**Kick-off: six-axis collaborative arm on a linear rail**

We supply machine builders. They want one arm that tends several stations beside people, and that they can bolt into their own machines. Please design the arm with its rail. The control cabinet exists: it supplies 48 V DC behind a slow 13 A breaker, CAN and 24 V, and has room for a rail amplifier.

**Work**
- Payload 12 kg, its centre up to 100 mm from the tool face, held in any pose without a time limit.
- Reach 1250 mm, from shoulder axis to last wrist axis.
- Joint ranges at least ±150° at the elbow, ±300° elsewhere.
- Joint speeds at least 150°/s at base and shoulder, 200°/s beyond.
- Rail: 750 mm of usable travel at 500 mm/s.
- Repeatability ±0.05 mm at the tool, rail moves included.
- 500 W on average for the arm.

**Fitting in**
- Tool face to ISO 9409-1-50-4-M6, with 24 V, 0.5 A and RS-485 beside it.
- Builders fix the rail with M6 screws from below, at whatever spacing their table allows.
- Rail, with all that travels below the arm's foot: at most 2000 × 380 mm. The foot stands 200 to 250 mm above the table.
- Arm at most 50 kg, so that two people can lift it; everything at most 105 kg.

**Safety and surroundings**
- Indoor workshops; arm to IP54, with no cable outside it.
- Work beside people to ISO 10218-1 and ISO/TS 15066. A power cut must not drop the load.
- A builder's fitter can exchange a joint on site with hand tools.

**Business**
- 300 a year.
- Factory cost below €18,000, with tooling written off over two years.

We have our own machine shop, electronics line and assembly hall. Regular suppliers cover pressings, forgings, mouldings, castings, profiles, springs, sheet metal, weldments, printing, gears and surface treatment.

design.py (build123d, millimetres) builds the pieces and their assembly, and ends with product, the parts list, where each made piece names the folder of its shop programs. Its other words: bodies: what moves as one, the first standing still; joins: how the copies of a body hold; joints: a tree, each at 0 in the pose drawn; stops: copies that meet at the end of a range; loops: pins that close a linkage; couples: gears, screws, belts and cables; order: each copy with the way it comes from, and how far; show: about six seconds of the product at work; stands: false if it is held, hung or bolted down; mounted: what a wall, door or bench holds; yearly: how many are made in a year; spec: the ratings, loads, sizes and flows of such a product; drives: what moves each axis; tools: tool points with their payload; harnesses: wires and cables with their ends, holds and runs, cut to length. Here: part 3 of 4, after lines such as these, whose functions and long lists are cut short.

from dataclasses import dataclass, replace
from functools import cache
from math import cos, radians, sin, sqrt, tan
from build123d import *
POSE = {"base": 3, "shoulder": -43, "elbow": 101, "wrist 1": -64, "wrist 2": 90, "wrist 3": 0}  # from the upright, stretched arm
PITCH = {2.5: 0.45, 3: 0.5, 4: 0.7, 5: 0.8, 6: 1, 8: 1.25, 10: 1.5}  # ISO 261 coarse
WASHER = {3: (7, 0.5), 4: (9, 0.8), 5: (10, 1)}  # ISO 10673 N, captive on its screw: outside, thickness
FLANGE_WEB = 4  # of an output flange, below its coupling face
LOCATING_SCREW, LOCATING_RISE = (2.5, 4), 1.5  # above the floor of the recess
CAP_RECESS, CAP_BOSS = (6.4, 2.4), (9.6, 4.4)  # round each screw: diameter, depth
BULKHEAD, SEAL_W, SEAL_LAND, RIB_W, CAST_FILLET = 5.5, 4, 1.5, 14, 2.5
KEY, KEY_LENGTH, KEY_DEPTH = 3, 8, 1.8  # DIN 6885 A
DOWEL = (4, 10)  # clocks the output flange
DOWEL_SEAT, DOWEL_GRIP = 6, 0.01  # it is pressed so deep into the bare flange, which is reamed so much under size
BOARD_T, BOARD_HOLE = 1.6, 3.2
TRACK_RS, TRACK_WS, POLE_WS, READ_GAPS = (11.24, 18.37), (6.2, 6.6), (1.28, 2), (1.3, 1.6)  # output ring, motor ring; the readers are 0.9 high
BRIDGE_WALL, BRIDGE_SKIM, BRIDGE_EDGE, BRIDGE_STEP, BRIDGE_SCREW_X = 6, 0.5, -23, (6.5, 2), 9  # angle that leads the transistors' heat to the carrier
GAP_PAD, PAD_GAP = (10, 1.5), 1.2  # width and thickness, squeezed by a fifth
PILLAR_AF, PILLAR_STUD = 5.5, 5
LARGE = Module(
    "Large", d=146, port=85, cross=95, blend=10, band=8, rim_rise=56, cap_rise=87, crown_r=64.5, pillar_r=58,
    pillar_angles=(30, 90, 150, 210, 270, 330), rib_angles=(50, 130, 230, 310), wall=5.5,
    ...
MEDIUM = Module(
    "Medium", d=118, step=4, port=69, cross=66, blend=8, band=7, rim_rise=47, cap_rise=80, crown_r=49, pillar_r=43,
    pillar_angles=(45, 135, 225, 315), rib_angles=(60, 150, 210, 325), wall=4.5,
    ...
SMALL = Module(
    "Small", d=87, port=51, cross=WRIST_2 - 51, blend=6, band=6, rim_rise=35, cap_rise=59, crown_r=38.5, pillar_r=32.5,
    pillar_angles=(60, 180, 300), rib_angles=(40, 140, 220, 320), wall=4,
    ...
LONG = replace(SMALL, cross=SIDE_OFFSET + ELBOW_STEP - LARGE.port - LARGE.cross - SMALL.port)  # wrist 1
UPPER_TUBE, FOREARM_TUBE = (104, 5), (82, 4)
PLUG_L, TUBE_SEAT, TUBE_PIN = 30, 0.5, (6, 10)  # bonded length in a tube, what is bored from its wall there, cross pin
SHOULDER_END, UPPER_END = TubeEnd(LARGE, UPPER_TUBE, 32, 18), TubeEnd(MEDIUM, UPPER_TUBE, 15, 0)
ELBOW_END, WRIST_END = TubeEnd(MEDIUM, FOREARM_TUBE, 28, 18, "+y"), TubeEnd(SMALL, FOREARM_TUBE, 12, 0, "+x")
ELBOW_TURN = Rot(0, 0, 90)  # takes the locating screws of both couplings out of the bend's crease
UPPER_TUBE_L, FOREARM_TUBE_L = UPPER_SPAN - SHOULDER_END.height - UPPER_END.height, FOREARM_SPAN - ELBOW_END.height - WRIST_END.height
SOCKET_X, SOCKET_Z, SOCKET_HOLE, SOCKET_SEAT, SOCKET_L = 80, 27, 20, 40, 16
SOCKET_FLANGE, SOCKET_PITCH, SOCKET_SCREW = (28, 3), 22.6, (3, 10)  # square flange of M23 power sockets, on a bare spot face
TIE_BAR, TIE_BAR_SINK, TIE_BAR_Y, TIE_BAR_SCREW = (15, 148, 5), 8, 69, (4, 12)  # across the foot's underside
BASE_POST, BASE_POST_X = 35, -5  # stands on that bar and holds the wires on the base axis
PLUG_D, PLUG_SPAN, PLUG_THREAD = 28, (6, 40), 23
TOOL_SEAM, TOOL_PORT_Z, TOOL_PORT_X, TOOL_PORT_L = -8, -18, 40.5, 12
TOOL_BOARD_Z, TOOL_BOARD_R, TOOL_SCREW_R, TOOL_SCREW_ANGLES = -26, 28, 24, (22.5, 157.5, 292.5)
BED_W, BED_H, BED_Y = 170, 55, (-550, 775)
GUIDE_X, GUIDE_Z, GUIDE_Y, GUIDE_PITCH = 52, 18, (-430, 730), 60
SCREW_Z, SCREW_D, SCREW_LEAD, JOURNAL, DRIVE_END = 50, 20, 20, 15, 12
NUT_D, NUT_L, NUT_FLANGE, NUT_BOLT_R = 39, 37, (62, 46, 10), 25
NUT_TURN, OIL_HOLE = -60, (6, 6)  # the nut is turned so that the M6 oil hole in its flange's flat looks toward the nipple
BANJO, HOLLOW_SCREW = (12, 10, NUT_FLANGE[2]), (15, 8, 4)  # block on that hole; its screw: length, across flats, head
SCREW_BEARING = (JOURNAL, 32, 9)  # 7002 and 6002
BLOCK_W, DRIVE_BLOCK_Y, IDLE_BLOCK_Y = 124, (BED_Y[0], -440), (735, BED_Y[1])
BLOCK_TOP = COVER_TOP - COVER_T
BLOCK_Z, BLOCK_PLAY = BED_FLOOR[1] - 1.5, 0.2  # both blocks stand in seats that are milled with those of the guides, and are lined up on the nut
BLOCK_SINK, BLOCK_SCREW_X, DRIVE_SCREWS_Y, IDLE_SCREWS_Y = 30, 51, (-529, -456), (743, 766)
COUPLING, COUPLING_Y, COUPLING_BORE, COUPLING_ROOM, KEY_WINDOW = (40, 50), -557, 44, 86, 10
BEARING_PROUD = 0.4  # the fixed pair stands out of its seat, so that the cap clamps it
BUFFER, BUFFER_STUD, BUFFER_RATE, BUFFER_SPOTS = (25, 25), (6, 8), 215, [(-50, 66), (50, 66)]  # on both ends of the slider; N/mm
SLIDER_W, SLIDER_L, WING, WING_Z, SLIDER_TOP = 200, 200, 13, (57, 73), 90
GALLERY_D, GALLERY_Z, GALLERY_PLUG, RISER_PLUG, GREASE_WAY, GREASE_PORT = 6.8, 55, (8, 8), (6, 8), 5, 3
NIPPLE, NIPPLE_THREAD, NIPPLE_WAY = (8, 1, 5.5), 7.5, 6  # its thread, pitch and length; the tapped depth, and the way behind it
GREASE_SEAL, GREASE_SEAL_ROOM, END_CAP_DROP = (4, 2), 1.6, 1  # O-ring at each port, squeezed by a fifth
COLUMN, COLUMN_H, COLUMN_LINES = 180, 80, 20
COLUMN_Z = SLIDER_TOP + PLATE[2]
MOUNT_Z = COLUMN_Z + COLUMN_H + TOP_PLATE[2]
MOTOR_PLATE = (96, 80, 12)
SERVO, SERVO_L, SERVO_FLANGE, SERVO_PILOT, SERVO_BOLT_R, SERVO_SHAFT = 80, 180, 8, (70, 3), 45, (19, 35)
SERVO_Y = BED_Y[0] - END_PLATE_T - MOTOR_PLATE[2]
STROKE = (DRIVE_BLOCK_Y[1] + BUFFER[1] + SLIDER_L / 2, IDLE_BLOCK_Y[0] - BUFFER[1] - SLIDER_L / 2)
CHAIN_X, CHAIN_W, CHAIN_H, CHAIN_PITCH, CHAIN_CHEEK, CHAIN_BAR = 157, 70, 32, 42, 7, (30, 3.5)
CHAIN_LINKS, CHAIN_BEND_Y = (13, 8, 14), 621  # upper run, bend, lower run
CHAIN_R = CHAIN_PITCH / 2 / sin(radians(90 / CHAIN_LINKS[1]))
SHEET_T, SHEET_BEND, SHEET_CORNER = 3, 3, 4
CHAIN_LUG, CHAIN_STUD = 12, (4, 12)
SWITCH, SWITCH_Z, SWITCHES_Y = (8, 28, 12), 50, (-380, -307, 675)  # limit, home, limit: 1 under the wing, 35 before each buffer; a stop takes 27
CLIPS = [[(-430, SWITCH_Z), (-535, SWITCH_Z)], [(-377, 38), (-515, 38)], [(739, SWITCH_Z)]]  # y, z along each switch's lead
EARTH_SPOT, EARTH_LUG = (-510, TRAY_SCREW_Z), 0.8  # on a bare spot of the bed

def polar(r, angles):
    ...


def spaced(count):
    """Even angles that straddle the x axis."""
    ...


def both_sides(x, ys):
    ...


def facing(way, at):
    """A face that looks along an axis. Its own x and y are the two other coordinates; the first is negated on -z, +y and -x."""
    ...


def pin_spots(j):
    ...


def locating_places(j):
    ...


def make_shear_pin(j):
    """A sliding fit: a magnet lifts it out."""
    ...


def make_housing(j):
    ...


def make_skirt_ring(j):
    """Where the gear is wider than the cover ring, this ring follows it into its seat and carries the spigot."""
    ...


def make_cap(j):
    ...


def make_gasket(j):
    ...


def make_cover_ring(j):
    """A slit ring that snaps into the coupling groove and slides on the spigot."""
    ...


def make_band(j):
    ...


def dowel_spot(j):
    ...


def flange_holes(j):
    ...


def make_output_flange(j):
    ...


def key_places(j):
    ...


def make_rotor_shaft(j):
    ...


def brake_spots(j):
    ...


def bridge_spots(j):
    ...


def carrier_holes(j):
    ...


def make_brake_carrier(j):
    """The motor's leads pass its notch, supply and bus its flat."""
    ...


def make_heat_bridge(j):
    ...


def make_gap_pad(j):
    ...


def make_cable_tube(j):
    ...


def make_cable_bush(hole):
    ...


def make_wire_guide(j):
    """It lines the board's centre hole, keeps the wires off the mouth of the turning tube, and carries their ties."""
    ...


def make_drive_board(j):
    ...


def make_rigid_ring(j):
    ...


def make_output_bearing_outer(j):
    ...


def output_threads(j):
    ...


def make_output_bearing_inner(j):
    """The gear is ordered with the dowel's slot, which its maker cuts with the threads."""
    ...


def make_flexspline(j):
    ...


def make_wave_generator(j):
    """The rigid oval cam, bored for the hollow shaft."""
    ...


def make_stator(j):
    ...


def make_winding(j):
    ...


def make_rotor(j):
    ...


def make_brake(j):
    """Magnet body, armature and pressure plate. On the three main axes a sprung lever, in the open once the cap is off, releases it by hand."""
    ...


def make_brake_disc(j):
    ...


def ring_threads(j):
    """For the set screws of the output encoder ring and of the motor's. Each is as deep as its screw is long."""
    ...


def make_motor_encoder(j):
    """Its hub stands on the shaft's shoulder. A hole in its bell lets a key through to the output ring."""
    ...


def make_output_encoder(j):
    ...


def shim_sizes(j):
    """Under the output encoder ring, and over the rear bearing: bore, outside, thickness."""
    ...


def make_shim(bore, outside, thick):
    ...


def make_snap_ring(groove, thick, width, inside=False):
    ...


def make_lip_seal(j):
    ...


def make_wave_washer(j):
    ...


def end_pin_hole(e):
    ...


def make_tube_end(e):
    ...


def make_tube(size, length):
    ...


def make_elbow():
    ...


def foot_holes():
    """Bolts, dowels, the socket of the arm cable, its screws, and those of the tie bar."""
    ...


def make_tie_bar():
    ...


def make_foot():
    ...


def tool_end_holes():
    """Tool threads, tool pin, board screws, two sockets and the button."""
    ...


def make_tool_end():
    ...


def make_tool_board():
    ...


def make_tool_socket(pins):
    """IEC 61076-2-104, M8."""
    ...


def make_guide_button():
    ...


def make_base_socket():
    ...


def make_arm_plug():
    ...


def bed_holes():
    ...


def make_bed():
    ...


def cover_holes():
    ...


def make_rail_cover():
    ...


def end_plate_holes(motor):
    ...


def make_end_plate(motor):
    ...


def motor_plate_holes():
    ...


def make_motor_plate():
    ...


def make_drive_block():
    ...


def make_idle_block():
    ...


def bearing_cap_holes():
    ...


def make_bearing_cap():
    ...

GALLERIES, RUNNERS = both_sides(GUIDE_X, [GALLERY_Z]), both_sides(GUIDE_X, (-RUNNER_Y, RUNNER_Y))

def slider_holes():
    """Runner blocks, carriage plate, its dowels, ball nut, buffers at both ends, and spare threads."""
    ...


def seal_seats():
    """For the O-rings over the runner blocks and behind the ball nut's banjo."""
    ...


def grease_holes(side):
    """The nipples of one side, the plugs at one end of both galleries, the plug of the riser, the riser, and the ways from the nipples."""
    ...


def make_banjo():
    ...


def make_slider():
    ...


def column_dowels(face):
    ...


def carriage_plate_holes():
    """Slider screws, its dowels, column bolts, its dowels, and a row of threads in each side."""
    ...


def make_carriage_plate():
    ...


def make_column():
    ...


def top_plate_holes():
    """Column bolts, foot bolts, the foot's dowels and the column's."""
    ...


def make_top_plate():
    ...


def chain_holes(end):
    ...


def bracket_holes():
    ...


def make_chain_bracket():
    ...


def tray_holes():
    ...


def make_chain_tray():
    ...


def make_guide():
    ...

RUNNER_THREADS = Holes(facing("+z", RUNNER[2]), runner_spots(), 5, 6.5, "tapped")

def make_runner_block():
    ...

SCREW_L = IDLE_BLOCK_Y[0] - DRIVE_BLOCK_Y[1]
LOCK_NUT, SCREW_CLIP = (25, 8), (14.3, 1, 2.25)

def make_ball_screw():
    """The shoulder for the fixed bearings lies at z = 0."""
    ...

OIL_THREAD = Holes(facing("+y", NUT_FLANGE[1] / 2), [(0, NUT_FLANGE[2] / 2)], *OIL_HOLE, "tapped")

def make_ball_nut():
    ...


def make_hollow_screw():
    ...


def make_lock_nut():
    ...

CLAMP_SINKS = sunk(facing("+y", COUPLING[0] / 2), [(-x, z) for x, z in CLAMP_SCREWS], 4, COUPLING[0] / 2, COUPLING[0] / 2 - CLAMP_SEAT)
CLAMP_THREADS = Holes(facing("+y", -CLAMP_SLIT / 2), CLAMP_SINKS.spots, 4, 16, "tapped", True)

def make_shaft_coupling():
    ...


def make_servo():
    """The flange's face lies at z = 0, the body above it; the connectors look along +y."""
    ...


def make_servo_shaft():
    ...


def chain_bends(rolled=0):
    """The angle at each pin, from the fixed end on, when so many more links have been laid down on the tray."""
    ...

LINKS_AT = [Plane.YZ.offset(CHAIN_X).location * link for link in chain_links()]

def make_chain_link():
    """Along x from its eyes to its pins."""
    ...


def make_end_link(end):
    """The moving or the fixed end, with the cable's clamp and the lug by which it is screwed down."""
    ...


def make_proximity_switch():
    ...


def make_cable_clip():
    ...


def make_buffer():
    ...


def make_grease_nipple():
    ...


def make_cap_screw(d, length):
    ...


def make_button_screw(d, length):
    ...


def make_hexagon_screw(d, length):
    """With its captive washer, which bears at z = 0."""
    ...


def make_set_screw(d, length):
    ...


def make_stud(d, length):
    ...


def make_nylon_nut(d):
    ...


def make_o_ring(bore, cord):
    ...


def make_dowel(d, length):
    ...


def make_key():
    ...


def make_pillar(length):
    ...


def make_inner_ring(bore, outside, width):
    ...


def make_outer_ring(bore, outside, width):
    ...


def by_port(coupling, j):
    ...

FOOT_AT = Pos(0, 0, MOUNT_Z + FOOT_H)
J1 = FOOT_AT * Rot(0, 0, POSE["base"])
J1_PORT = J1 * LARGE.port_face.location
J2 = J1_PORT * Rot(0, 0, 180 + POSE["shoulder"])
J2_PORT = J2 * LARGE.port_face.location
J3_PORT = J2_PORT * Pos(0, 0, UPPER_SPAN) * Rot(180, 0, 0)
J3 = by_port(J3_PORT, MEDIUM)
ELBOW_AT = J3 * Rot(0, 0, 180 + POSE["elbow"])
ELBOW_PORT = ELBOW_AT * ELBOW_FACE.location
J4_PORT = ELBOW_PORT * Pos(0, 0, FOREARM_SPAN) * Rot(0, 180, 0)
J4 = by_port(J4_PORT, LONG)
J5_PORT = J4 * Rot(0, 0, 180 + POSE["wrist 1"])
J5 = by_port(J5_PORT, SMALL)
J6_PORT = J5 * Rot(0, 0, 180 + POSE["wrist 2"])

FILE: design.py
J6 = by_port(J6_PORT, SMALL)
TOOL_AT = J6 * Rot(0, 0, POSE["wrist 3"])

MODULES = {LARGE: [J1, J2], MEDIUM: [J3], SMALL: [J4, J5, J6]}
OUTPUTS = {LARGE: [FOOT_AT, J1_PORT], MEDIUM: [ELBOW_AT * ELBOW_TURN], SMALL: [J5_PORT, J6_PORT, TOOL_AT]}
COUPLINGS = {LARGE: [FOOT_AT, J1_PORT, J2_PORT], MEDIUM: [J3_PORT, ELBOW_AT * ELBOW_TURN, ELBOW_PORT * ELBOW_TURN], SMALL: [J4_PORT, J5_PORT, J6_PORT, TOOL_AT]}
TUBE_ENDS = [(J2_PORT, SHOULDER_END), (J3_PORT, UPPER_END), (ELBOW_PORT * ELBOW_TURN, ELBOW_END), (J4_PORT, WRIST_END)]
CAPS = {**MODULES, SMALL: [J4 * Pos(0, 0, LONG.cross - SMALL.cross), J5, J6]}
TOOL_PORTS = [TOOL_AT * Rot(0, 0, angle) * Pos(TOOL_PORT_X, 0, TOOL_PORT_Z) * Rot(0, 90, 0) for angle in (180, 270, 0)]
SOCKET_AT = Pos(SOCKET_X, 0, MOUNT_Z + SOCKET_Z) * Rot(0, 90, 0)
SCREW_AT = facing("+y", DRIVE_BLOCK_Y[1] + BEARING_PROUD).location * Pos(0, SCREW_Z)
NUT_AT = facing("+y", SLIDER_L / 2).location * Pos(0, SCREW_Z) * Rot(0, 0, NUT_TURN)
TIE_BAR_AT = Pos(0, 0, MOUNT_Z + TIE_BAR_SINK - TIE_BAR[2])
COUPLING_AT = facing("+y", COUPLING_Y).location * Pos(0, SCREW_Z) * Rot(0, 0, 90)
SERVO_AT = facing("-y", SERVO_Y).location * Pos(0, SCREW_Z)
MOTOR_PLATE_AT = SERVO_AT * Pos(0, 0, -MOTOR_PLATE[2])
END_PLATES_AT = [facing("-y", BED_Y[0]).location, facing("+y", BED_Y[1]).location]
PLATE_AT, COLUMN_AT, TOP_PLATE_AT = (Pos(0, 0, z) for z in (SLIDER_TOP, COLUMN_Z, COLUMN_Z + COLUMN_H))
BED_SIDE = facing("+x", BED_W / 2).location
FLIP = Rot(180, 0, 0)


def placed(piece, frames, spots=((0, 0),), z=0, turn=Location()):
    return [frame * Pos(x, y, z) * turn * piece for frame in frames for x, y in spots]


def seated(piece, holes, lift=0, frames=(Location(),)):
    """A copy in each hole: on the counterbore's floor, or lift above the face."""
    return placed(piece, [frame * holes.face.location for frame in frames], holes.spots, lift - (holes.sink[1] if holes.sink else 0))


def screw_ring(maker, size, frames, z, turn=Location()):
    d, length, count, r = size
    return placed(maker(d, length), frames, polar(r, spaced(count)), z, turn)


def ring_screws(j, k):
    h = ring_threads(j)[k]
    return seated(make_set_screw(h.d, h.depth), h, 0, MODULES[j])


if __name__ == "__main__":
    assembly = Compound(children=[
        Location() * make_bed(),  # Bed-1
        *placed(make_guide(), [Location()], both_sides(GUIDE_X, [0]), GUIDE_Z),  # Guide
        *seated(make_cap_screw(5, 20), bed_holes()[0], 9),  # Guide screw
        *placed(make_runner_block(), [Pos(x, y, GUIDE_Z) * Rot(0, 0, 180 * (y > 0)) for x, y in RUNNERS]),  # Runner block
        Location() * make_slider(),  # Slider-1
        *seated(make_cap_screw(5, 20), slider_holes()[0]),  # Runner screw
        *[nipple for side in (-1, 1) for nipple in seated(make_grease_nipple(), grease_holes(side)[0])],  # Grease nipple
        *[plug for side in (-1, 1) for plug in seated(make_set_screw(*GALLERY_PLUG), grease_holes(side)[1])],  # Gallery plug
        *[plug for side in (-1, 1) for plug in seated(make_set_screw(*RISER_PLUG), grease_holes(side)[2])],  # Riser plug
        SCREW_AT * make_ball_screw(),  # Ball screw-1
        NUT_AT * make_ball_nut(),  # Ball nut-1
        *seated(make_cap_screw(5, 20), slider_holes()[3], NUT_FLANGE[2]),  # Ball nut screw
        NUT_AT * Pos(0, NUT_FLANGE[1] / 2) * make_banjo(),  # Banjo-1
        *seated(make_hollow_screw(), OIL_THREAD, BANJO[1], [NUT_AT]),  # Hollow screw
        *[seal for seats in seal_seats() for seal in seated(make_o_ring(*GREASE_SEAL), seats, GREASE_SEAL_ROOM / 2 - seats.depth)],  # Grease seal
        Location() * make_drive_block(),  # Drive block-1
        Location() * make_idle_block(),  # Idle block-1
        *seated(make_cap_screw(6, 55), bed_holes()[1], BLOCK_TOP - BLOCK_SINK - BLOCK_Z),  # Block screw
        *[SCREW_AT * Pos(0, 0, -k * SCREW_BEARING[2]) * make_inner_ring(*SCREW_BEARING) for k in (2, 1)],  # Fixed bearing inner
        *[SCREW_AT * Pos(0, 0, -k * SCREW_BEARING[2]) * make_outer_ring(*SCREW_BEARING) for k in (2, 1)],  # Fixed bearing outer
        SCREW_AT * make_bearing_cap(),  # Bearing cap-1
        *seated(make_cap_screw(4, 12), bearing_cap_holes()[0], 0, [SCREW_AT]),  # Bearing cap screw
        SCREW_AT * Pos(0, 0, -2 * SCREW_BEARING[2]) * FLIP * make_lock_nut(),  # Lock nut-1
        SCREW_AT * Pos(0, 0, SCREW_L) * make_inner_ring(*SCREW_BEARING),  # Floating bearing inner-1
        SCREW_AT * Pos(0, 0, SCREW_L) * make_outer_ring(*SCREW_BEARING),  # Floating bearing outer-1
        SCREW_AT * Pos(0, 0, SCREW_L + SCREW_BEARING[2]) * make_snap_ring(*SCREW_CLIP),  # Circlip-1
        *[buffer for end in slider_holes()[4:6] for buffer in seated(make_buffer(), end)],  # Buffer
        COUPLING_AT * make_shaft_coupling(),  # Shaft coupling-1
        *seated(make_cap_screw(4, 16), CLAMP_SINKS, 0, [COUPLING_AT]),  # Clamp screw
        END_PLATES_AT[0] * make_end_plate(True),  # Motor end plate-1
        END_PLATES_AT[1] * make_end_plate(False),  # Far end plate-1
        *seated(make_cap_screw(4, 16), end_plate_holes(False)[0], 0, END_PLATES_AT),  # End plate screw
        MOTOR_PLATE_AT * make_motor_plate(),  # Motor plate-1
        *seated(make_cap_screw(5, 25), motor_plate_holes()[1], 0, [MOTOR_PLATE_AT]),  # Motor plate screw
        SERVO_AT * make_servo(),  # Rail servo-1
        SERVO_AT * make_servo_shaft(),  # Rail servo shaft-1
        *seated(make_cap_screw(5, 16), motor_plate_holes()[0], SERVO_FLANGE, [MOTOR_PLATE_AT]),  # Servo screw
        Location() * make_rail_cover(),  # Rail cover-1
        *seated(make_button_screw(4, 10), cover_holes()[0]),  # Rail cover screw
        *seated(make_dowel(6, 16), slider_holes()[2], -8),  # Slider dowel
        PLATE_AT * make_carriage_plate(),  # Carriage plate-1
        *seated(make_cap_screw(6, 35), carriage_plate_holes()[0], 0, [PLATE_AT]),  # Carriage screw
        *seated(make_dowel(5, 16), column_dowels(Plane.XY), -8, [COLUMN_AT, TOP_PLATE_AT]),  # Column dowel
        COLUMN_AT * make_column(),  # Column-1
        TOP_PLATE_AT * make_top_plate(),  # Top plate-1
        *seated(make_cap_screw(10, 110), top_plate_holes()[0], 0, [TOP_PLATE_AT]),  # Column bolt
        Location() * make_chain_bracket(),  # Chain bracket-1
        *seated(make_button_screw(5, 10), bracket_holes()),  # Bracket screw
        Location() * make_chain_tray(),  # Chain tray-1
        *seated(make_button_screw(4, 10), tray_holes()),  # Tray screw
        *placed(make_chain_link(), LINKS_AT[-2:0:-1]),  # Drag chain
        Location() * make_end_link(0),  # Moving end link-1
        Location() * make_end_link(1),  # Fixed end link-1
        *[stud for end in (0, 1) for stud in seated(make_stud(*CHAIN_STUD), chain_holes(end), -SHEET_T)],  # Chain stud
        *[nut for end in (0, 1) for nut in seated(make_nylon_nut(CHAIN_STUD[0]), chain_holes(end), CHAIN_BAR[1])],  # Chain nut
        BED_SIDE * Pos(*EARTH_SPOT, EARTH_LUG) * make_button_screw(4, 8),  # Earth screw-1
        *placed(make_proximity_switch(), [BED_SIDE], [(y, SWITCH_Z) for y in SWITCHES_Y]),  # Proximity switch
        *seated(make_cap_screw(3, 16), bed_holes()[4], SWITCH[0]),  # Switch screw
        *placed(make_cable_clip(), [BED_SIDE], sum(CLIPS, [])),  # Cable clip
        *seated(make_dowel(8, 16), top_plate_holes()[2], -8, [TOP_PLATE_AT]),  # Foot dowel
        FOOT_AT * make_foot(),  # Foot-1
        *seated(make_cap_screw(10, 25), foot_holes()[0], 0, [FOOT_AT]),  # Foot bolt
        SOCKET_AT * make_base_socket(),  # Base socket-1
        *seated(make_button_screw(*SOCKET_SCREW), foot_holes()[3], SOCKET_FLANGE[1], [FOOT_AT]),  # Socket screw
        TIE_BAR_AT * make_tie_bar(),  # Tie bar-1
        *seated(make_button_screw(*TIE_BAR_SCREW), foot_holes()[4], TIE_BAR[2], [FOOT_AT]),  # Tie bar screw
        TIE_BAR_AT * Pos(BASE_POST_X, 0, TIE_BAR[2]) * make_pillar(BASE_POST),  # Base tie post-1
        SOCKET_AT * make_arm_plug(),  # Arm plug-1
        J2_PORT * make_tube_end(SHOULDER_END),  # Shoulder tube end-1
        J2_PORT * Pos(0, 0, SHOULDER_END.height) * make_tube(UPPER_TUBE, UPPER_TUBE_L),  # Upper tube-1
        J3_PORT * make_tube_end(UPPER_END),  # Upper tube end-1
        ELBOW_AT * make_elbow(),  # Elbow bend-1
        ELBOW_PORT * ELBOW_TURN * make_tube_end(ELBOW_END),  # Elbow tube end-1
        ELBOW_PORT * Pos(0, 0, ELBOW_END.height) * make_tube(FOREARM_TUBE, FOREARM_TUBE_L),  # Forearm tube-1
        J4_PORT * make_tube_end(WRIST_END),  # Wrist tube end-1
        *[pin for at, e in TUBE_ENDS for pin in seated(make_dowel(*TUBE_PIN), end_pin_hole(e), -TUBE_PIN[1] - 0.2, [at])],  # Tube pin
        TOOL_AT * make_tool_end(),  # Tool end-1
        TOOL_AT * Pos(0, 0, TOOL_BOARD_Z) * make_tool_board(),  # Tool board-1
        *seated(make_button_screw(3, 6), tool_end_holes()[2], BOARD_T, [TOOL_AT]),  # Tool board screw
        TOOL_PORTS[0] * make_tool_socket(8),  # Tool socket-1
        TOOL_PORTS[1] * make_tool_socket(4),  # Serial socket-1
        TOOL_PORTS[2] * make_guide_button(),  # Guide button-1
        *placed(make_housing(LARGE), [J1, J2]),  # Large housing
        J3 * make_housing(MEDIUM),  # Medium housing-1
        J3 * make_skirt_ring(MEDIUM),  # Skirt ring-1
        J4 * make_housing(LONG),  # Long housing-1
        *placed(make_housing(SMALL), [J5, J6]),  # Small housing
        *placed(make_cap(LARGE), CAPS[LARGE]),  # Large cap
        *placed(make_gasket(LARGE), CAPS[LARGE], turn=LARGE.rim_face.location),  # Large gasket
        *placed(make_button_screw(3, 8), CAPS[LARGE], LARGE.pillars, LARGE.cap_z - CAP_RECESS[1]),  # Large cap screw
        *placed(make_cover_ring(LARGE), COUPLINGS[LARGE]),  # Large cover ring
        *placed(make_band(LARGE), COUPLINGS[LARGE]),  # Large band
        *placed(make_hexagon_screw(*LARGE.bolts[:2]), COUPLINGS[LARGE], LARGE.bolt_spots),  # Large coupling screw
        *placed(make_set_screw(*LOCATING_SCREW), [at * place for at in COUPLINGS[LARGE] for place in locating_places(LARGE)]),  # Large locating screw
        *placed(make_shear_pin(LARGE), COUPLINGS[LARGE], pin_spots(LARGE), -LARGE.lip - LARGE.pin[1] / 2),  # Large shear pin
        *placed(make_output_flange(LARGE), OUTPUTS[LARGE]),  # Large output flange
        *seated(make_cap_screw(*LARGE.flange_screws[:2]), flange_holes(LARGE)[0], 0, OUTPUTS[LARGE]),  # Large flange screw
        *placed(make_dowel(*DOWEL), OUTPUTS[LARGE], dowel_spot(LARGE), LARGE.hub - DOWEL_SEAT),  # Large flange dowel
        *placed(make_cable_tube(LARGE), OUTPUTS[LARGE]),  # Large cable tube
        *placed(make_cable_bush(LARGE.bush_d), OUTPUTS[LARGE], z=-FLANGE_WEB),  # Wide cable bush
        *placed(make_output_bearing_inner(LARGE), OUTPUTS[LARGE]),  # Large output bearing inner
        *placed(make_output_bearing_outer(LARGE), MODULES[LARGE]),  # Large output bearing outer
        *placed(make_flexspline(LARGE), OUTPUTS[LARGE]),  # Large flexspline
        *placed(make_rigid_ring(LARGE), MODULES[LARGE]),  # Large rigid ring
        *placed(make_wave_generator(LARGE), MODULES[LARGE]),  # Large wave generator
        *screw_ring(make_cap_screw, LARGE.gear_screws, MODULES[LARGE], LARGE.seat_z - LARGE.gear_grip, FLIP),  # Large gear screw
        *placed(make_lip_seal(LARGE), MODULES[LARGE], z=LARGE.seat_z),  # Large lip seal
        *placed(make_stator(LARGE), MODULES[LARGE]),  # Large stator
        *placed(make_winding(LARGE), MODULES[LARGE]),  # Large winding
        *placed(make_rotor(LARGE), MODULES[LARGE]),  # Large rotor
        *placed(make_rotor_shaft(LARGE), MODULES[LARGE]),  # Large rotor shaft
        *placed(make_key(), [at * place for at in MODULES[LARGE] for place in key_places(LARGE)]),  # Large key
        *placed(make_inner_ring(*LARGE.bearing), [at * Pos(0, 0, z) for at in MODULES[LARGE] for z in (LARGE.front_z, LARGE.rear_z)]),  # Large rotor bearing inner
        *placed(make_outer_ring(*LARGE.bearing), [at * Pos(0, 0, z) for at in MODULES[LARGE] for z in (LARGE.front_z, LARGE.rear_z)]),  # Large rotor bearing outer
        *placed(make_wave_washer(LARGE), MODULES[LARGE], z=LARGE.washer_z),  # Large wave washer
        *placed(make_snap_ring(*LARGE.clips[0]), MODULES[LARGE], z=LARGE.clip_zs[0]),  # Large cam circlip
        *placed(make_snap_ring(*LARGE.clips[1]), MODULES[LARGE], z=LARGE.clip_zs[1]),  # Large shaft circlip
        *placed(make_snap_ring(*LARGE.clips[2], inside=True), MODULES[LARGE], z=LARGE.clip_zs[2]),  # Large bore circlip
        *placed(make_shim(*shim_sizes(LARGE)[1]), MODULES[LARGE], z=LARGE.rear_top),  # Large bearing shim
        *placed(make_brake_carrier(LARGE), MODULES[LARGE]),  # Large brake carrier
        *seated(make_cap_screw(*LARGE.carrier_screws[:2]), carrier_holes(LARGE)[0], 0, MODULES[LARGE]),  # Large carrier screw
        *placed(make_brake(LARGE), MODULES[LARGE]),  # Large brake
        *placed(make_brake_disc(LARGE), MODULES[LARGE]),  # Large brake disc
        *placed(make_cap_screw(3, LARGE.brake[2]), MODULES[LARGE], brake_spots(LARGE), LARGE.brake_z + LARGE.brake[1]),  # Large brake screw
        *placed(make_inner_ring(*LARGE.tube_bearing), MODULES[LARGE], z=LARGE.shaft_top - LARGE.tube_bearing[2]),  # Large tube bearing inner
        *placed(make_outer_ring(*LARGE.tube_bearing), MODULES[LARGE], z=LARGE.shaft_top - LARGE.tube_bearing[2]),  # Large tube bearing outer
        *placed(make_motor_encoder(LARGE), MODULES[LARGE]),  # Large motor encoder
        *placed(make_output_encoder(LARGE), MODULES[LARGE]),  # Large output encoder
        *placed(make_shim(*shim_sizes(LARGE)[0]), MODULES[LARGE], z=LARGE.shaft_top),  # Large encoder shim
        *ring_screws(LARGE, 0),  # Large output ring screw
        *ring_screws(LARGE, 1),  # Large motor ring screw
        *placed(make_pillar(LARGE.pillar), MODULES[LARGE], LARGE.pillars, LARGE.brake_z),  # Large board pillar
        *placed(make_pillar(LARGE.post_h), MODULES[LARGE], [LARGE.post], LARGE.brake_z),  # Large tie post
        *placed(make_wire_guide(LARGE), MODULES[LARGE], z=LARGE.board_z + BOARD_T),  # Large wire guide
        *placed(make_heat_bridge(LARGE), MODULES[LARGE], z=LARGE.brake_z),  # Large heat bridge
        *placed(make_button_screw(3, 30), MODULES[LARGE], bridge_spots(LARGE), LARGE.board_z - PAD_GAP - BRIDGE_STEP[1]),  # Large bridge screw
        *placed(make_gap_pad(LARGE), MODULES[LARGE], z=LARGE.board_z - PAD_GAP),  # Large gap pad
        *placed(make_drive_board(LARGE), MODULES[LARGE], z=LARGE.board_z),  # Large drive board
        *placed(make_pillar(LARGE.cap_pillar), MODULES[LARGE], LARGE.pillars, LARGE.board_z + BOARD_T),  # Large cap pillar
        *placed(make_cap(MEDIUM), CAPS[MEDIUM]),  # Medium cap
        *placed(make_gasket(MEDIUM), CAPS[MEDIUM], turn=MEDIUM.rim_face.location),  # Medium gasket
        *placed(make_button_screw(3, 8), CAPS[MEDIUM], MEDIUM.pillars, MEDIUM.cap_z - CAP_RECESS[1]),  # Medium cap screw
        *placed(make_cover_ring(MEDIUM), COUPLINGS[MEDIUM]),  # Medium cover ring
        *placed(make_band(MEDIUM), COUPLINGS[MEDIUM]),  # Medium band
        *placed(make_hexagon_screw(*MEDIUM.bolts[:2]), COUPLINGS[MEDIUM], MEDIUM.bolt_spots),  # Medium coupling screw
        *placed(make_set_screw(*LOCATING_SCREW), [at * place for at in COUPLINGS[MEDIUM] for place in locating_places(MEDIUM)]),  # Medium locating screw
        *placed(make_shear_pin(MEDIUM), COUPLINGS[MEDIUM], pin_spots(MEDIUM), -MEDIUM.lip - MEDIUM.pin[1] / 2),  # Medium shear pin
        *placed(make_output_flange(MEDIUM), OUTPUTS[MEDIUM]),  # Medium output flange
        *seated(make_cap_screw(*MEDIUM.flange_screws[:2]), flange_holes(MEDIUM)[0], 0, OUTPUTS[MEDIUM]),  # Medium flange screw
        *placed(make_dowel(*DOWEL), OUTPUTS[MEDIUM], dowel_spot(MEDIUM), MEDIUM.hub - DOWEL_SEAT),  # Medium flange dowel
        *placed(make_cable_tube(MEDIUM), OUTPUTS[MEDIUM]),  # Medium cable tube
        *placed(make_cable_bush(MEDIUM.bush_d), OUTPUTS[MEDIUM], z=-FLANGE_WEB),  # Wide cable bush
        *placed(make_output_bearing_inner(MEDIUM), OUTPUTS[MEDIUM]),  # Medium output bearing inner
        *placed(make_output_bearing_outer(MEDIUM), MODULES[MEDIUM]),  # Medium output bearing outer
        *placed(make_flexspline(MEDIUM), OUTPUTS[MEDIUM]),  # Medium flexspline
        *placed(make_rigid_ring(MEDIUM), MODULES[MEDIUM]),  # Medium rigid ring
        *placed(make_wave_generator(MEDIUM), MODULES[MEDIUM]),  # Medium wave generator
        *screw_ring(make_cap_screw, MEDIUM.gear_screws, MODULES[MEDIUM], MEDIUM.seat_z - MEDIUM.gear_grip, FLIP),  # Medium gear screw
        *placed(make_lip_seal(MEDIUM), MODULES[MEDIUM], z=MEDIUM.seat_z),  # Medium lip seal
        *placed(make_stator(MEDIUM), MODULES[MEDIUM]),  # Medium stator
        *placed(make_winding(MEDIUM), MODULES[MEDIUM]),  # Medium winding
        *placed(make_rotor(MEDIUM), MODULES[MEDIUM]),  # Medium rotor
        *placed(make_rotor_shaft(MEDIUM), MODULES[MEDIUM]),  # Medium rotor shaft
        *placed(make_key(), [at * place for at in MODULES[MEDIUM] for place in key_places(MEDIUM)]),  # Medium key
        *placed(make_inner_ring(*MEDIUM.bearing), [at * Pos(0, 0, z) for at in MODULES[MEDIUM] for z in (MEDIUM.front_z, MEDIUM.rear_z)]),  # Medium rotor bearing inner
        *placed(make_outer_ring(*MEDIUM.bearing), [at * Pos(0, 0, z) for at in MODULES[MEDIUM] for z in (MEDIUM.front_z, MEDIUM.rear_z)]),  # Medium rotor bearing outer
        *placed(make_wave_washer(MEDIUM), MODULES[MEDIUM], z=MEDIUM.washer_z),  # Medium wave washer
        *placed(make_snap_ring(*MEDIUM.clips[0]), MODULES[MEDIUM], z=MEDIUM.clip_zs[0]),  # Medium cam circlip
        *placed(make_snap_ring(*MEDIUM.clips[1]), MODULES[MEDIUM], z=MEDIUM.clip_zs[1]),  # Medium shaft circlip
        *placed(make_snap_ring(*MEDIUM.clips[2], inside=True), MODULES[MEDIUM], z=MEDIUM.clip_zs[2]),  # Medium bore circlip
        *placed(make_shim(*shim_sizes(MEDIUM)[1]), MODULES[MEDIUM], z=MEDIUM.rear_top),  # Medium bearing shim
        *placed(make_brake_carrier(MEDIUM), MODULES[MEDIUM]),  # Medium brake carrier
        *seated(make_cap_screw(*MEDIUM.carrier_screws[:2]), carrier_holes(MEDIUM)[0], 0, MODULES[MEDIUM]),  # Medium carrier screw
        *placed(make_brake(MEDIUM), MODULES[MEDIUM]),  # Medium brake
        *placed(make_brake_disc(MEDIUM), MODULES[MEDIUM]),  # Medium brake disc
        *placed(make_cap_screw(3, MEDIUM.brake[2]), MODULES[MEDIUM], brake_spots(MEDIUM), MEDIUM.brake_z + MEDIUM.brake[1]),  # Medium brake screw
        *placed(make_inner_ring(*MEDIUM.tube_bearing), MODULES[MEDIUM], z=MEDIUM.shaft_top - MEDIUM.tube_bearing[2]),  # Medium tube bearing inner
        *placed(make_outer_ring(*MEDIUM.tube_bearing), MODULES[MEDIUM], z=MEDIUM.shaft_top - MEDIUM.tube_bearing[2]),  # Medium tube bearing outer
        *placed(make_motor_encoder(MEDIUM), MODULES[MEDIUM]),  # Medium motor encoder
        *placed(make_output_encoder(MEDIUM), MODULES[MEDIUM]),  # Medium output encoder
        *placed(make_shim(*shim_sizes(MEDIUM)[0]), MODULES[MEDIUM], z=MEDIUM.shaft_top),  # Medium encoder shim
        *ring_screws(MEDIUM, 0),  # Medium output ring screw
        *ring_screws(MEDIUM, 1),  # Medium motor ring screw
        *placed(make_pillar(MEDIUM.pillar), MODULES[MEDIUM], MEDIUM.pillars, MEDIUM.brake_z),  # Medium board pillar
        *placed(make_pillar(MEDIUM.post_h), MODULES[MEDIUM], [MEDIUM.post], MEDIUM.brake_z),  # Medium tie post
        *placed(make_wire_guide(MEDIUM), MODULES[MEDIUM], z=MEDIUM.board_z + BOARD_T),  # Medium wire guide
        *placed(make_heat_bridge(MEDIUM), MODULES[MEDIUM], z=MEDIUM.brake_z),  # Medium heat bridge
        *placed(make_button_screw(3, 30), MODULES[MEDIUM], bridge_spots(MEDIUM), MEDIUM.board_z - PAD_GAP - BRIDGE_STEP[1]),  # Medium bridge screw
        *placed(make_gap_pad(MEDIUM), MODULES[MEDIUM], z=MEDIUM.board_z - PAD_GAP),  # Medium gap pad
        *placed(make_drive_board(MEDIUM), MODULES[MEDIUM], z=MEDIUM.board_z),  # Medium drive board
        *placed(make_pillar(MEDIUM.cap_pillar), MODULES[MEDIUM], MEDIUM.pillars, MEDIUM.board_z + BOARD_T),  # Medium cap pillar
        *placed(make_cap(SMALL), CAPS[SMALL]),  # Small cap
        *placed(make_gasket(SMALL), CAPS[SMALL], turn=SMALL.rim_face.location),  # Small gasket
        *placed(make_button_screw(3, 8), CAPS[SMALL], SMALL.pillars, SMALL.cap_z - CAP_RECESS[1]),  # Small cap screw
        *placed(make_cover_ring(SMALL), COUPLINGS[SMALL]),  # Small cover ring
        *placed(make_band(SMALL), COUPLINGS[SMALL][:3]),  # Small band
        TOOL_AT * make_band(SMALL),  # Tool band-1
        *placed(make_hexagon_screw(*SMALL.bolts[:2]), COUPLINGS[SMALL], SMALL.bolt_spots),  # Small coupling screw
        *placed(make_set_screw(*LOCATING_SCREW), [at * place for at in COUPLINGS[SMALL] for place in locating_places(SMALL)]),  # Small locating screw
        *placed(make_shear_pin(SMALL), COUPLINGS[SMALL], pin_spots(SMALL), -SMALL.lip - SMALL.pin[1] / 2),  # Small shear pin
        *placed(make_output_flange(SMALL), OUTPUTS[SMALL]),  # Small output flange
        *seated(make_cap_screw(*SMALL.flange_screws[:2]), flange_holes(SMALL)[0], 0, OUTPUTS[SMALL]),  # Small flange screw
        *placed(make_dowel(*DOWEL), OUTPUTS[SMALL], dowel_spot(SMALL), SMALL.hub - DOWEL_SEAT),  # Small flange dowel
        *placed(make_cable_tube(SMALL), OUTPUTS[SMALL]),  # Small cable tube
        *placed(make_cable_bush(SMALL.bush_d), OUTPUTS[SMALL], z=-FLANGE_WEB),  # Cable bush
        *placed(make_output_bearing_inner(SMALL), OUTPUTS[SMALL]),  # Small output bearing inner
        *placed(make_output_bearing_outer(SMALL), MODULES[SMALL]),  # Small output bearing outer
        *placed(make_flexspline(SMALL), OUTPUTS[SMALL]),  # Small flexspline
        *placed(make_rigid_ring(SMALL), MODULES[SMALL]),  # Small rigid ring
        *placed(make_wave_generator(SMALL), MODULES[SMALL]),  # Small wave generator
        *screw_ring(make_cap_screw, SMALL.gear_screws, MODULES[SMALL], SMALL.seat_z - SMALL.gear_grip, FLIP),  # Small gear screw
        *placed(make_lip_seal(SMALL), MODULES[SMALL], z=SMALL.seat_z),  # Small lip seal
        *placed(make_stator(SMALL), MODULES[SMALL]),  # Small stator
        *placed(make_winding(SMALL), MODULES[SMALL]),  # Small winding
        *placed(make_rotor(SMALL), MODULES[SMALL]),  # Small rotor
        *placed(make_rotor_shaft(SMALL), MODULES[SMALL]),  # Small rotor shaft
        *placed(make_key(), [at * place for at in MODULES[SMALL] for place in key_places(SMALL)]),  # Small key
        *placed(make_inner_ring(*SMALL.bearing), [at * Pos(0, 0, z) for at in MODULES[SMALL] for z in (SMALL.front_z, SMALL.rear_z)]),  # Small rotor bearing inner
        *placed(make_outer_ring(*SMALL.bearing), [at * Pos(0, 0, z) for at in MODULES[SMALL] for z in (SMALL.front_z, SMALL.rear_z)]),  # Small rotor bearing outer
        *placed(make_wave_washer(SMALL), MODULES[SMALL], z=SMALL.washer_z),  # Small wave washer
        *placed(make_snap_ring(*SMALL.clips[0]), MODULES[SMALL], z=SMALL.clip_zs[0]),  # Small cam circlip
        *placed(make_snap_ring(*SMALL.clips[1]), MODULES[SMALL], z=SMALL.clip_zs[1]),  # Small shaft circlip
        *placed(make_snap_ring(*SMALL.clips[2], inside=True), MODULES[SMALL], z=SMALL.clip_zs[2]),  # Small bore circlip
        *placed(make_shim(*shim_sizes(SMALL)[1]), MODULES[SMALL], z=SMALL.rear_top),  # Small bearing shim
        *placed(make_brake_carrier(SMALL), MODULES[SMALL]),  # Small brake carrier
        *seated(make_cap_screw(*SMALL.carrier_screws[:2]), carrier_holes(SMALL)[0], 0, MODULES[SMALL]),  # Small carrier screw
        *placed(make_brake(SMALL), MODULES[SMALL]),  # Small brake
        *placed(make_brake_disc(SMALL), MODULES[SMALL]),  # Small brake disc
        *placed(make_cap_screw(3, SMALL.brake[2]), MODULES[SMALL], brake_spots(SMALL), SMALL.brake_z + SMALL.brake[1]),  # Small brake screw
        *placed(make_inner_ring(*SMALL.tube_bearing), MODULES[SMALL], z=SMALL.shaft_top - SMALL.tube_bearing[2]),  # Small tube bearing inner
        *placed(make_outer_ring(*SMALL.tube_bearing), MODULES[SMALL], z=SMALL.shaft_top - SMALL.tube_bearing[2]),  # Small tube bearing outer
        *placed(make_motor_encoder(SMALL), MODULES[SMALL]),  # Small motor encoder
        *placed(make_output_encoder(SMALL), MODULES[SMALL]),  # Small output encoder

        *placed(make_shim(*shim_sizes(SMALL)[0]), MODULES[SMALL], z=SMALL.shaft_top),  # Small encoder shim
        *ring_screws(SMALL, 0),  # Small output ring screw
        *ring_screws(SMALL, 1),  # Small motor ring screw
        *placed(make_pillar(SMALL.pillar), MODULES[SMALL], SMALL.pillars, SMALL.brake_z),  # Small board pillar
        *placed(make_pillar(SMALL.post_h), MODULES[SMALL], [SMALL.post], SMALL.brake_z),  # Small tie post
        *placed(make_wire_guide(SMALL), MODULES[SMALL], z=SMALL.board_z + BOARD_T),  # Small wire guide
        *placed(make_drive_board(SMALL), [J4, J5], z=SMALL.board_z),  # Small drive board
        *placed(make_drive_board(SMALL), [J6], z=SMALL.board_z),  # Last drive board
        *placed(make_pillar(SMALL.cap_pillar), [J5, J6], SMALL.pillars, SMALL.board_z + BOARD_T),  # Small cap pillar
        *placed(make_pillar(LONG.cap_pillar), [J4], LONG.pillars, LONG.board_z + BOARD_T),  # Long cap pillar
    ])


# ---- The product ----
def made(name, material, finish, folder=None, **more):
    return {name: {"folder": folder or name.lower().replace(" ", "_"), "material": material, "finish": finish, **more}}


def unit(sold_as, material, finish, grams, threads=None):
    return {"bought": sold_as, "material": material, "finish": finish, "grams": grams, **({"threads": threads} if threads else {})}


def standard(norm, d, length):
    return {"bought": f"{norm} {'' if norm == 'ISO2338' else 'M'}{d}x{length}"}


def thread(male, d, z0, z1, pitch=None, spot=(0, 0)):
    return {"male": male, "d": d, "pitch": pitch or PITCH[d], "from": [*spot, z0], "to": [*spot, z1]}


def threads_of(h):
    return [{"male": False, "d": h.d, "pitch": h.pitch, "from": point(h.face.location, *s, 0), "to": point(h.face.location, *s, -h.depth)} for s in h.spots]


def point(frame, x=0, y=0, z=0):
    return [round(v, 4) for v in (frame * Pos(x, y, z)).position]


def way(frame, x=0, y=0, z=0):
    return [round(v, 7) for v in (frame * Pos(x, y, z)).position - frame.position]


def copies(name, count, group=0):
    return [f"{name}-{group * count + k + 1}" for k in range(count)]


def put(names, direction, travel, **more):
    return {"put": [names] if isinstance(names, str) else names, "from": list(direction), "travel": travel, **more}


def pillar_unit(length):
    return unit(f"male-female hexagon standoff M3 x {length:g} + {PILLAR_STUD}, 5.5 across flats, brass", "brass", "brass", round(0.22 * length, 1),
                [thread(True, 3, 0, -PILLAR_STUD), thread(False, 3, length, length - PILLAR_STUD - 2)])


def coupling_screw_unit(d, length):
    return unit(f"hexagon screw M{d} x {length} with captive hardened washer, ISO 10644, class 10.9", "steel", "zinc steel", round(d**3 / 28, 1),
                [thread(True, d, 0, WASHER[d][1] - length)])


def bearing_unit(name, kind, size, grams):
    sold_as = f"{kind}, {' x '.join(map(str, size))}"
    return {f"{name} inner": unit(sold_as, "bearing steel", "bright steel", 0.35 * grams), f"{name} outer": unit(sold_as, "bearing steel", "bright steel", 0.65 * grams)}


BAR, PROFILE, CASTING = "aluminium 6061-T6", "aluminium 6063-T6", "aluminium A356"  # the foundry solution-treats and ages its castings to T6
BRIGHT, DARK, GREY, BLUE = "aluminium", "#747477 anodised aluminium", "#505052 paint", "#1fbdf2 plastic"
GEAR_EFFICIENCY = 0.75
# Level and stretched with 12 kg at 100 from the flange, which is the limit, the arm asks 305 N m at the shoulder, 143 at the elbow and 31 at wrist 1.
# motor: steady N m, rpm at that torque on 48 V, phase amps, lead. gear: cup; steady, repeated peak and momentary N m; static tilting N m of its bearing.
# peak: N m at the joint at the board's current limit. brake: N m, amps to pull in; it is held open on half of them. Bearing types; grams of the bought units.
# A stop by the brakes alone, lowering that load at full speed, puts up to 710 N m through the shoulder's gear and 310 through the elbow's;
# with the brakes at the top of their tolerance, 820 and 360. The coils' freewheel diodes let the brakes' torque rise over 30 ms.
RATINGS = {
    LARGE: dict(motor=(3.6, 3600, 25, "AWG12"), gear=("full cup", 451, 617, 1180, 1750), peak=480, brake=(4, 0.3), bearings=(6806, 6703),
                grams=(770, 2040, 990, 140, 790, 400, 225, 240, 630, 80, 26, 4)),
    MEDIUM: dict(motor=(2, 4500, 17.5, "AWG14"), gear=("short cup", 151, 233, 420, 790), peak=233, brake=(2, 0.3), bearings=(6806, 6702),
                 grams=(440, 525, 415, 70, 375, 270, 150, 155, 390, 55, 26, 3.5)),
    SMALL: dict(motor=(0.42, 3950, 4.4, "AWG20"), gear=("full cup, high torque", 51, 70, 143, 270), peak=70, brake=(0.5, 0.15), bearings=(6704, 6700),
                grams=(280, 420, 140, 35, 75, 70, 44, 49, 95, 20, 6, 1.5)),
}
GEAR_PARTS = ("rigid ring", "output bearing outer", "output bearing inner", "flexspline", "wave generator")


def module_pieces(j):
    n, rating = j.name, RATINGS[j]
    *gear_grams, stack, winding, rotor, body, lining, bearing, tube_bearing = rating["grams"]
    cup, steady, peak, momentary, tilting = rating["gear"]
    gear = (f"strain wave reducer size {j.gear[0]}, {cup}, {j.gear[1]} to 1, {steady} N m average, {peak} N m peak, {momentary} N m momentary, "
            f"hollow shaft type with a rigid cam bored {2 * j.end_r:g} H6 and keyed, and a crossed roller output bearing for {tilting} N m static")
    motor = f"frameless torque motor {j.stator[0]} x {j.stator[2]}, 48 V, {rating['motor'][0]} N m, {rating['motor'][1]} rpm"
    brake = f"spring-applied hollow shaft brake {rating['brake'][0]} N m, -0 / +20 %, 48 V, {j.brake[0]} x {j.brake[1]}" + ", with hand release" * (j is not SMALL)
    cooling = {**made(f"{n} heat bridge", PROFILE, BRIGHT), f"{n} bridge screw": standard("ISO7380", 3, 30),
               f"{n} gap pad": unit(f"insulating thermal gap pad {GAP_PAD[0]} x {GAP_PAD[1]}, 3 W/m K, self-adhesive", "silicone", "grey rubber", 2)}
    outside, bore, sheet, fitted, free, force = j.washer
    clips = zip(("cam", "shaft", "bore"), (f"external circlip DIN 471 {2 * j.end_r:g}", f"external circlip without lugs SW {j.bearing[0]}", f"internal circlip without lugs SB {j.bearing[1]}"), j.clips)
    return {
        **{f"{n} {part} circlip": {**unit(f"{kind} x {thick}", "spring steel", "blackened steel", round(0.023 * groove * thick * width, 1)), "flexible": True}
           for part, kind, (groove, thick, width) in clips},
        **{f"{n} {part} shim": unit(f"precision shim ring {a:g} x {b:g} x {thick}, chosen from a set in steps of 0.05", "spring steel", "bright steel", round(0.0062 * (b**2 - a**2) * thick, 2))
           for part, (a, b, thick) in zip(("encoder", "bearing"), shim_sizes(j))},
        **{f"{n} {part} ring screw": standard("ISO4026", h.d, h.depth) for part, h in zip(("output", "motor"), ring_threads(j))},
        **(made(f"{n} shear pin", "alloy steel 42CrMo4", "blackened steel") if j.pin else {}),
        **(cooling if j.bridge_xs else {}), **made(f"{n} wire guide", "PA12", "white plastic"), f"{n} tie post": pillar_unit(j.post_h),
        **made(f"{n} housing", CASTING, GREY), **made(f"{n} cap", "PC-ABS V0", BLUE), **made(f"{n} gasket", "foam", "black rubber"),
        **made(f"{n} cover ring", "acetal (POM)", "black plastic", flexible=True), **made(f"{n} band", "rubber NBR", "black rubber"),
        **made(f"{n} output flange", "steel C45", "blackened steel"), **made(f"{n} cable tube", "stainless steel 304", "stainless steel"),
        **made(f"{n} rotor shaft", "alloy steel 42CrMo4", "bright steel"), **made(f"{n} brake carrier", BAR, BRIGHT), **made(f"{n} drive board", "FR4", "green"),
        **{f"{n} {part}": unit(gear, "alloy steel", "grey steel", grams, threads_of(output_threads(j)) if "inner" in part else None)
           for part, grams in zip(GEAR_PARTS, gear_grams)},
        f"{n} stator": unit(motor, "electrical steel", "grey steel", stack),
        f"{n} winding": unit(motor, "copper", "copper", winding),
        f"{n} rotor": unit(motor, "steel ring with neodymium magnets", "nickel", rotor),
        f"{n} brake": unit(brake, "steel", "zinc steel", body), f"{n} brake disc": unit(brake, "steel", "blackened steel", lining),
        f"{n} motor encoder": unit(f"nonius encoder ring, 32 and 31 pole pairs of {POLE_WS[1]}, on a set screw hub, bore {2 * j.end_r:g}", "ferrite on aluminium", "dark grey plastic", 20,
                                   threads_of(ring_threads(j)[1])),
        f"{n} output encoder": unit(f"nonius encoder ring, 32 and 31 pole pairs of {POLE_WS[0]}, on a set screw hub, bore {j.tube_bearing[0]}", "ferrite on steel", "dark grey plastic", 16,
                                    threads_of(ring_threads(j)[0])),
        f"{n} lip seal": unit(f"shaft seal {j.bearing[0]} x {j.seal_d} x {SEAL_W}, NBR", "rubber NBR", "black rubber", 3),
        f"{n} wave washer": {**unit(f"wave spring washer for a {j.bearing[1]} bore, {outside} x {bore} x {sheet}, free {free}, {force} N at {fitted}", "spring steel", "blackened steel",
                                    round(0.0062 * (outside**2 - bore**2) * sheet, 2)), "flexible": True},
        f"{n} key": unit(f"parallel key DIN 6885 A {KEY} x {KEY} x {KEY_LENGTH}", "steel C45", "bright steel", 0.5),
        **bearing_unit(f"{n} rotor bearing", f"ball bearing {rating['bearings'][0]}-2Z", j.bearing, bearing),
        **bearing_unit(f"{n} tube bearing", f"ball bearing {rating['bearings'][1]}-2RS", j.tube_bearing, tube_bearing),
        f"{n} board pillar": pillar_unit(j.pillar), f"{n} cap pillar": pillar_unit(j.cap_pillar),
        f"{n} cap screw": standard("ISO7380", 3, 8), f"{n} coupling screw": coupling_screw_unit(*j.bolts[:2]),
        f"{n} locating screw": standard("ISO4026", *LOCATING_SCREW), f"{n} flange screw": standard("ISO4762", *j.flange_screws[:2]),
        f"{n} flange dowel": standard("ISO2338", *DOWEL), f"{n} gear screw": standard("ISO4762", *j.gear_screws[:2]),
        f"{n} carrier screw": standard("ISO4762", *j.carrier_screws[:2]), f"{n} brake screw": standard("ISO4762", 3, j.brake[2]),
    }


GUIDE_UNIT = f"profile rail and two carriages 20, standard, {GUIDE_Y[1] - GUIDE_Y[0]} long, 17.8 kN, with the top grease port of one end cap opened"
SCREW_UNIT = f"ball screw and nut {SCREW_D} x {SCREW_LEAD}, thread {SCREW_L} long, 11.1 kN, oil hole M{OIL_HOLE[0]} in the flange"
SERVO_UNIT = "AC servo motor 750 W, 2.39 N m, 3000 rpm, flange 80, with brake and absolute encoder"
CHAIN_UNIT = f"energy chain 25 x 56, pitch {CHAIN_PITCH}, bend radius {CHAIN_R:.0f}, with end links"
pieces = {
    **made("Bed", PROFILE, BRIGHT), **made("Rail cover", PROFILE, DARK), **made("Slider", PROFILE, BRIGHT), **made("Column", PROFILE, BRIGHT),
    **made("Drive block", BAR, BRIGHT), **made("Idle block", BAR, BRIGHT), **made("Bearing cap", BAR, BRIGHT),
    **made("Motor end plate", BAR, DARK), **made("Far end plate", BAR, DARK), **made("Motor plate", BAR, DARK),
    **made("Carriage plate", BAR, BRIGHT), **made("Top plate", BAR, BRIGHT),
    **made("Chain bracket", "steel DC01", "#2b2b2d paint"), **made("Chain tray", "steel DC01", "#2b2b2d paint"),
    **made("Foot", BAR, BRIGHT), **made("Upper tube", PROFILE, BRIGHT), **made("Forearm tube", PROFILE, BRIGHT),
    **made("Shoulder tube end", BAR, BRIGHT), **made("Upper tube end", BAR, BRIGHT), **made("Elbow tube end", BAR, BRIGHT), **made("Wrist tube end", BAR, BRIGHT),
    **made("Elbow bend", CASTING, GREY), **made("Long housing", CASTING, GREY), **made("Tool end", BAR, BRIGHT), **made("Tool board", "FR4", "green"),
    **made("Tool band", "rubber NBR", "light grey rubber", "small_band"), **made("Last drive board", "FR4", "green"),
    **made("Skirt ring", BAR, BRIGHT), **made("Tie bar", PROFILE, BRIGHT), **made("Banjo", BAR, BRIGHT), "Base tie post": pillar_unit(BASE_POST),
    **made("Cable bush", "rubber NBR", "grey rubber"), **made("Wide cable bush", "rubber NBR", "grey rubber"),
    **module_pieces(LARGE), **module_pieces(MEDIUM), **module_pieces(SMALL), "Long cap pillar": pillar_unit(LONG.cap_pillar),
    "Guide": unit(GUIDE_UNIT, "bearing steel", "ground steel", 2565),
    "Runner block": unit(GUIDE_UNIT, "bearing steel", "ground steel", 300, threads_of(RUNNER_THREADS)),
    "Ball screw": unit(SCREW_UNIT, "bearing steel", "bright steel", 2790, [thread(True, JOURNAL, -30, -17, 1)]),
    "Ball nut": unit(SCREW_UNIT, "bearing steel", "grey steel", 420, threads_of(OIL_THREAD)),
    "Hollow screw": unit(f"hollow screw for banjo fittings M{OIL_HOLE[0]} x {HOLLOW_SCREW[0]}, with sealing coat", "steel", "zinc steel", 4, [thread(True, OIL_HOLE[0], 2 - BANJO[1], -HOLLOW_SCREW[0])]),
    "Grease seal": {"bought": f"ORING {GREASE_SEAL[0]}x{GREASE_SEAL[1]}"},
    **bearing_unit("Fixed bearing", "sealed angular contact ball bearing 7002", SCREW_BEARING, 32), **bearing_unit("Floating bearing", "ball bearing 6002-2Z", SCREW_BEARING, 30),
    "Lock nut": unit("precision lock nut M15 x 1", "steel", "blackened steel", 17, [thread(False, JOURNAL, 0, LOCK_NUT[1], 1)]),
    "Circlip": {**unit("external circlip DIN 471 15 x 1", "spring steel", "blackened steel", 0.7), "flexible": True},
    "Shaft coupling": unit("clamping disc coupling 40 x 50, bores 19 and 12, 10 N m", "aluminium", BRIGHT, 135, threads_of(CLAMP_THREADS)),
    "Rail servo": unit(SERVO_UNIT, "aluminium and steel", "#262628 paint", 2700), "Rail servo shaft": unit(SERVO_UNIT, "steel", "bright steel", 900),
    "Drag chain": unit(CHAIN_UNIT, "PA6-GF30", "#2a2a2c plastic", 37), **dict.fromkeys(("Moving end link", "Fixed end link"), unit(CHAIN_UNIT, "PA6-GF30", "#2a2a2c plastic", 40)),
    "Buffer": unit(f"urethane stop buffer {BUFFER[0]} x {BUFFER[1]}, 80 Shore A, {BUFFER_RATE} N/mm, 16 J at half its length, stud M{BUFFER_STUD[0]}", "rubber", "black rubber", 20,
                   [thread(True, BUFFER_STUD[0], 0, -BUFFER_STUD[1])]),
    "Grease nipple": unit(f"short ball-head lubricator M{NIPPLE[0]} x {NIPPLE[1]}, 10.5 high", "steel", "zinc steel", 5, [thread(True, NIPPLE[0], 0, -NIPPLE[2], NIPPLE[1])]),
    "Proximity switch": unit("inductive proximity switch 28 x 12 x 8, 3 mm on all metals, 24 V, PNP, normally closed, with its cable", "PBT", "black plastic", 15),
    "Cable clip": unit("self-adhesive cable clip for 3 mm", "PA6", "black plastic", 0.5),
    "Base socket": unit(f"circular panel socket M23, 2 power pins 45 A and 2 signal pins, 250 V, sealed flange {SOCKET_FLANGE[0]} square, with potted leads", "brass", "nickel", 70,
                        [thread(True, PLUG_THREAD, 4, 16, 1)]),
    "Socket screw": standard("ISO7380", *SOCKET_SCREW), "Tie bar screw": standard("ISO7380", *TIE_BAR_SCREW),
    "Arm plug": unit("circular cable plug M23, 2 power pins 45 A and 2 signal pins, 250 V", "zinc", "black paint", 75, [thread(False, PLUG_THREAD, PLUG_SPAN[0], 16, 1)]),
    "Tool socket": unit("circular connector M8 A, 8 pins, screw-in, 30 V, with leads", "brass", "nickel", 8, [thread(True, 10, 0, -TOOL_PORT_L, 0.75)]),
    "Serial socket": unit("circular connector M8 A, 4 pins, screw-in, 30 V, with leads", "brass", "nickel", 8, [thread(True, 10, 0, -TOOL_PORT_L, 0.75)]),
    "Guide button": unit("short push button 12 mm, momentary, sealed, with leads", "stainless steel", "stainless steel", 9, [thread(True, 12, 0, -TOOL_PORT_L, 0.75)]),
    **{name: standard("ISO4762", *size) for name, size in {
        "Guide screw": (5, 20), "Runner screw": (5, 20), "Ball nut screw": (5, 20), "Block screw": (6, 55), "Bearing cap screw": (4, 12),
        "End plate screw": (4, 16), "Motor plate screw": (5, 25), "Servo screw": (5, 16), "Carriage screw": (6, 35), "Column bolt": (10, 110),
        "Clamp screw": (4, 16), "Switch screw": (3, 16), "Foot bolt": (10, 25)}.items()},
    **{name: standard("ISO7380", *size) for name, size in {"Rail cover screw": (4, 10), "Bracket screw": (5, 10), "Tray screw": (4, 10), "Earth screw": (4, 8), "Tool board screw": (3, 6)}.items()},
    "Gallery plug": standard("ISO4026", *GALLERY_PLUG), "Riser plug": standard("ISO4026", *RISER_PLUG), "Tube pin": standard("ISO2338", *TUBE_PIN),
    "Chain stud": standard("STUD", *CHAIN_STUD), "Chain nut": {"bought": f"ISO10511 M{CHAIN_STUD[0]}"},
    **{name: standard("ISO2338", d, 16) for name, d in {"Slider dowel": 6, "Column dowel": 5, "Foot dowel": 8}.items()},
}

X, Y, Z, NEG_X, NEG_Y, NEG_Z = [1, 0, 0], [0, 1, 0], [0, 0, 1], [-1, 0, 0], [0, -1, 0], [0, 0, -1]
LINKS = ["Fixed end link-1", *copies("Drag chain", sum(CHAIN_LINKS)), "Moving end link-1"]
ROLLING = range(11, 31)  # these pass through the bend; over the whole stroke the others lie on the tray, or run straight with the carriage
bodies = {
    "rail": ["Bed-1", *LINKS[:ROLLING.start]],
    "ball screw": ["Ball screw-1", *copies("Fixed bearing inner", 2), "Floating bearing inner-1", "Lock nut-1", "Circlip-1", "Shaft coupling-1", *copies("Clamp screw", 2), "Rail servo shaft-1"],
    "carriage": ["Slider-1", *copies("Runner block", 4), *copies("Runner screw", 16), *copies("Grease nipple", 3), *copies("Gallery plug", 4), *copies("Riser plug", 2),
                 *copies("Grease seal", 5), "Banjo-1", "Hollow screw-1", *copies("Buffer", 4), *copies("Socket screw", 4), "Tie bar-1", *copies("Tie bar screw", 2), "Base tie post-1",
                 "Ball nut-1", *copies("Ball nut screw", 4), *copies("Slider dowel", 2), "Carriage plate-1", *copies("Carriage screw", 8), *copies("Column dowel", 4), "Column-1", "Top plate-1",
                 *copies("Column bolt", 4), "Chain bracket-1", *copies("Bracket screw", 4), *LINKS[ROLLING.stop:], *copies("Chain stud", 2), *copies("Chain nut", 2),
                 *copies("Foot dowel", 2), "Foot-1", *copies("Foot bolt", 4), "Base socket-1", "Arm plug-1"],
    "shoulder link": [],
    "upper arm": ["Shoulder tube end-1", "Upper tube-1", "Upper tube end-1", *copies("Tube pin", 2)],
    "forearm": ["Elbow bend-1", "Elbow tube end-1", "Forearm tube-1", "Wrist tube end-1", *copies("Tube pin", 2, 1)],
    "wrist 1 link": [],
    "wrist 2 link": [],
    "tool": ["Tool end-1", "Tool board-1", *copies("Tool board screw", 3), "Tool socket-1", "Serial socket-1", "Guide button-1"],
    **{f"chain link {k}": [LINKS[k]] for k in ROLLING},
}
joins = [
    ["Shaft coupling-1", "Ball screw-1", "clamp"], ["Shaft coupling-1", "Rail servo shaft-1", "clamp"], ["Circlip-1", "Ball screw-1", "snap"],
    *[[pin, host, "press"] for host, pins in (("Slider-1", copies("Slider dowel", 2)), ("Carriage plate-1", copies("Column dowel", 2)),
                                              ("Column-1", copies("Column dowel", 2, 1)), ("Top plate-1", copies("Foot dowel", 2)),
                                              ("Chain bracket-1", copies("Chain stud", 2)), ("Chain tray-1", copies("Chain stud", 2, 1))) for pin in pins],
    *[[pin, f"{end} tube end-1", "press"] for pin, end in zip(copies("Tube pin", 4), ("Shoulder", "Upper", "Elbow", "Wrist"))],
    *[[LINKS[k], LINKS[k - 1], "linked"] for k in range(1, len(LINKS)) if not ROLLING.start <= k <= ROLLING.stop],
    *[[clip, "Bed-1", "glue"] for clip in copies("Cable clip", len(sum(CLIPS, [])))],
    ["Shoulder tube end-1", "Upper tube-1", "glue"], ["Upper tube end-1", "Upper tube-1", "glue"],
    ["Elbow tube end-1", "Forearm tube-1", "glue"], ["Wrist tube end-1", "Forearm tube-1", "glue"],
]
joints = [{"name": "rail", "type": "slide", "on": "rail", "moves": "carriage", "at": [0, 0, SCREW_Z], "axis": Y, "range": list(STROKE)},
          {"name": "ball screw", "type": "hinge", "on": "rail", "moves": "ball screw", "at": point(SCREW_AT), "axis": Y},
          *[{"name": f"chain {k}", "type": "hinge", "on": f"chain link {k - 1}" if k > ROLLING.start else "rail", "moves": f"chain link {k}",
             "at": point(LINKS_AT[-k]), "axis": X, "range": [end - chain_bends()[k - 1] for end in (-1, max(chain_bends()) + 1)]} for k in ROLLING]]
loops = [{"between": [f"chain link {ROLLING[-1]}", "carriage"], "at": point(LINKS_AT[-ROLLING.stop]), "axis": X}]
couples = [{"follows": "ball screw", "drive": "rail", "ratio": -360 / SCREW_LEAD, "between": ["Ball screw-1", "Ball nut-1"], "unit": True}]
drives = [{"joint": "rail", "by": ["Rail servo-1", "Rail servo shaft-1"], "rated": 675, "peak": 2000, "speed": 600, "brake": True}]
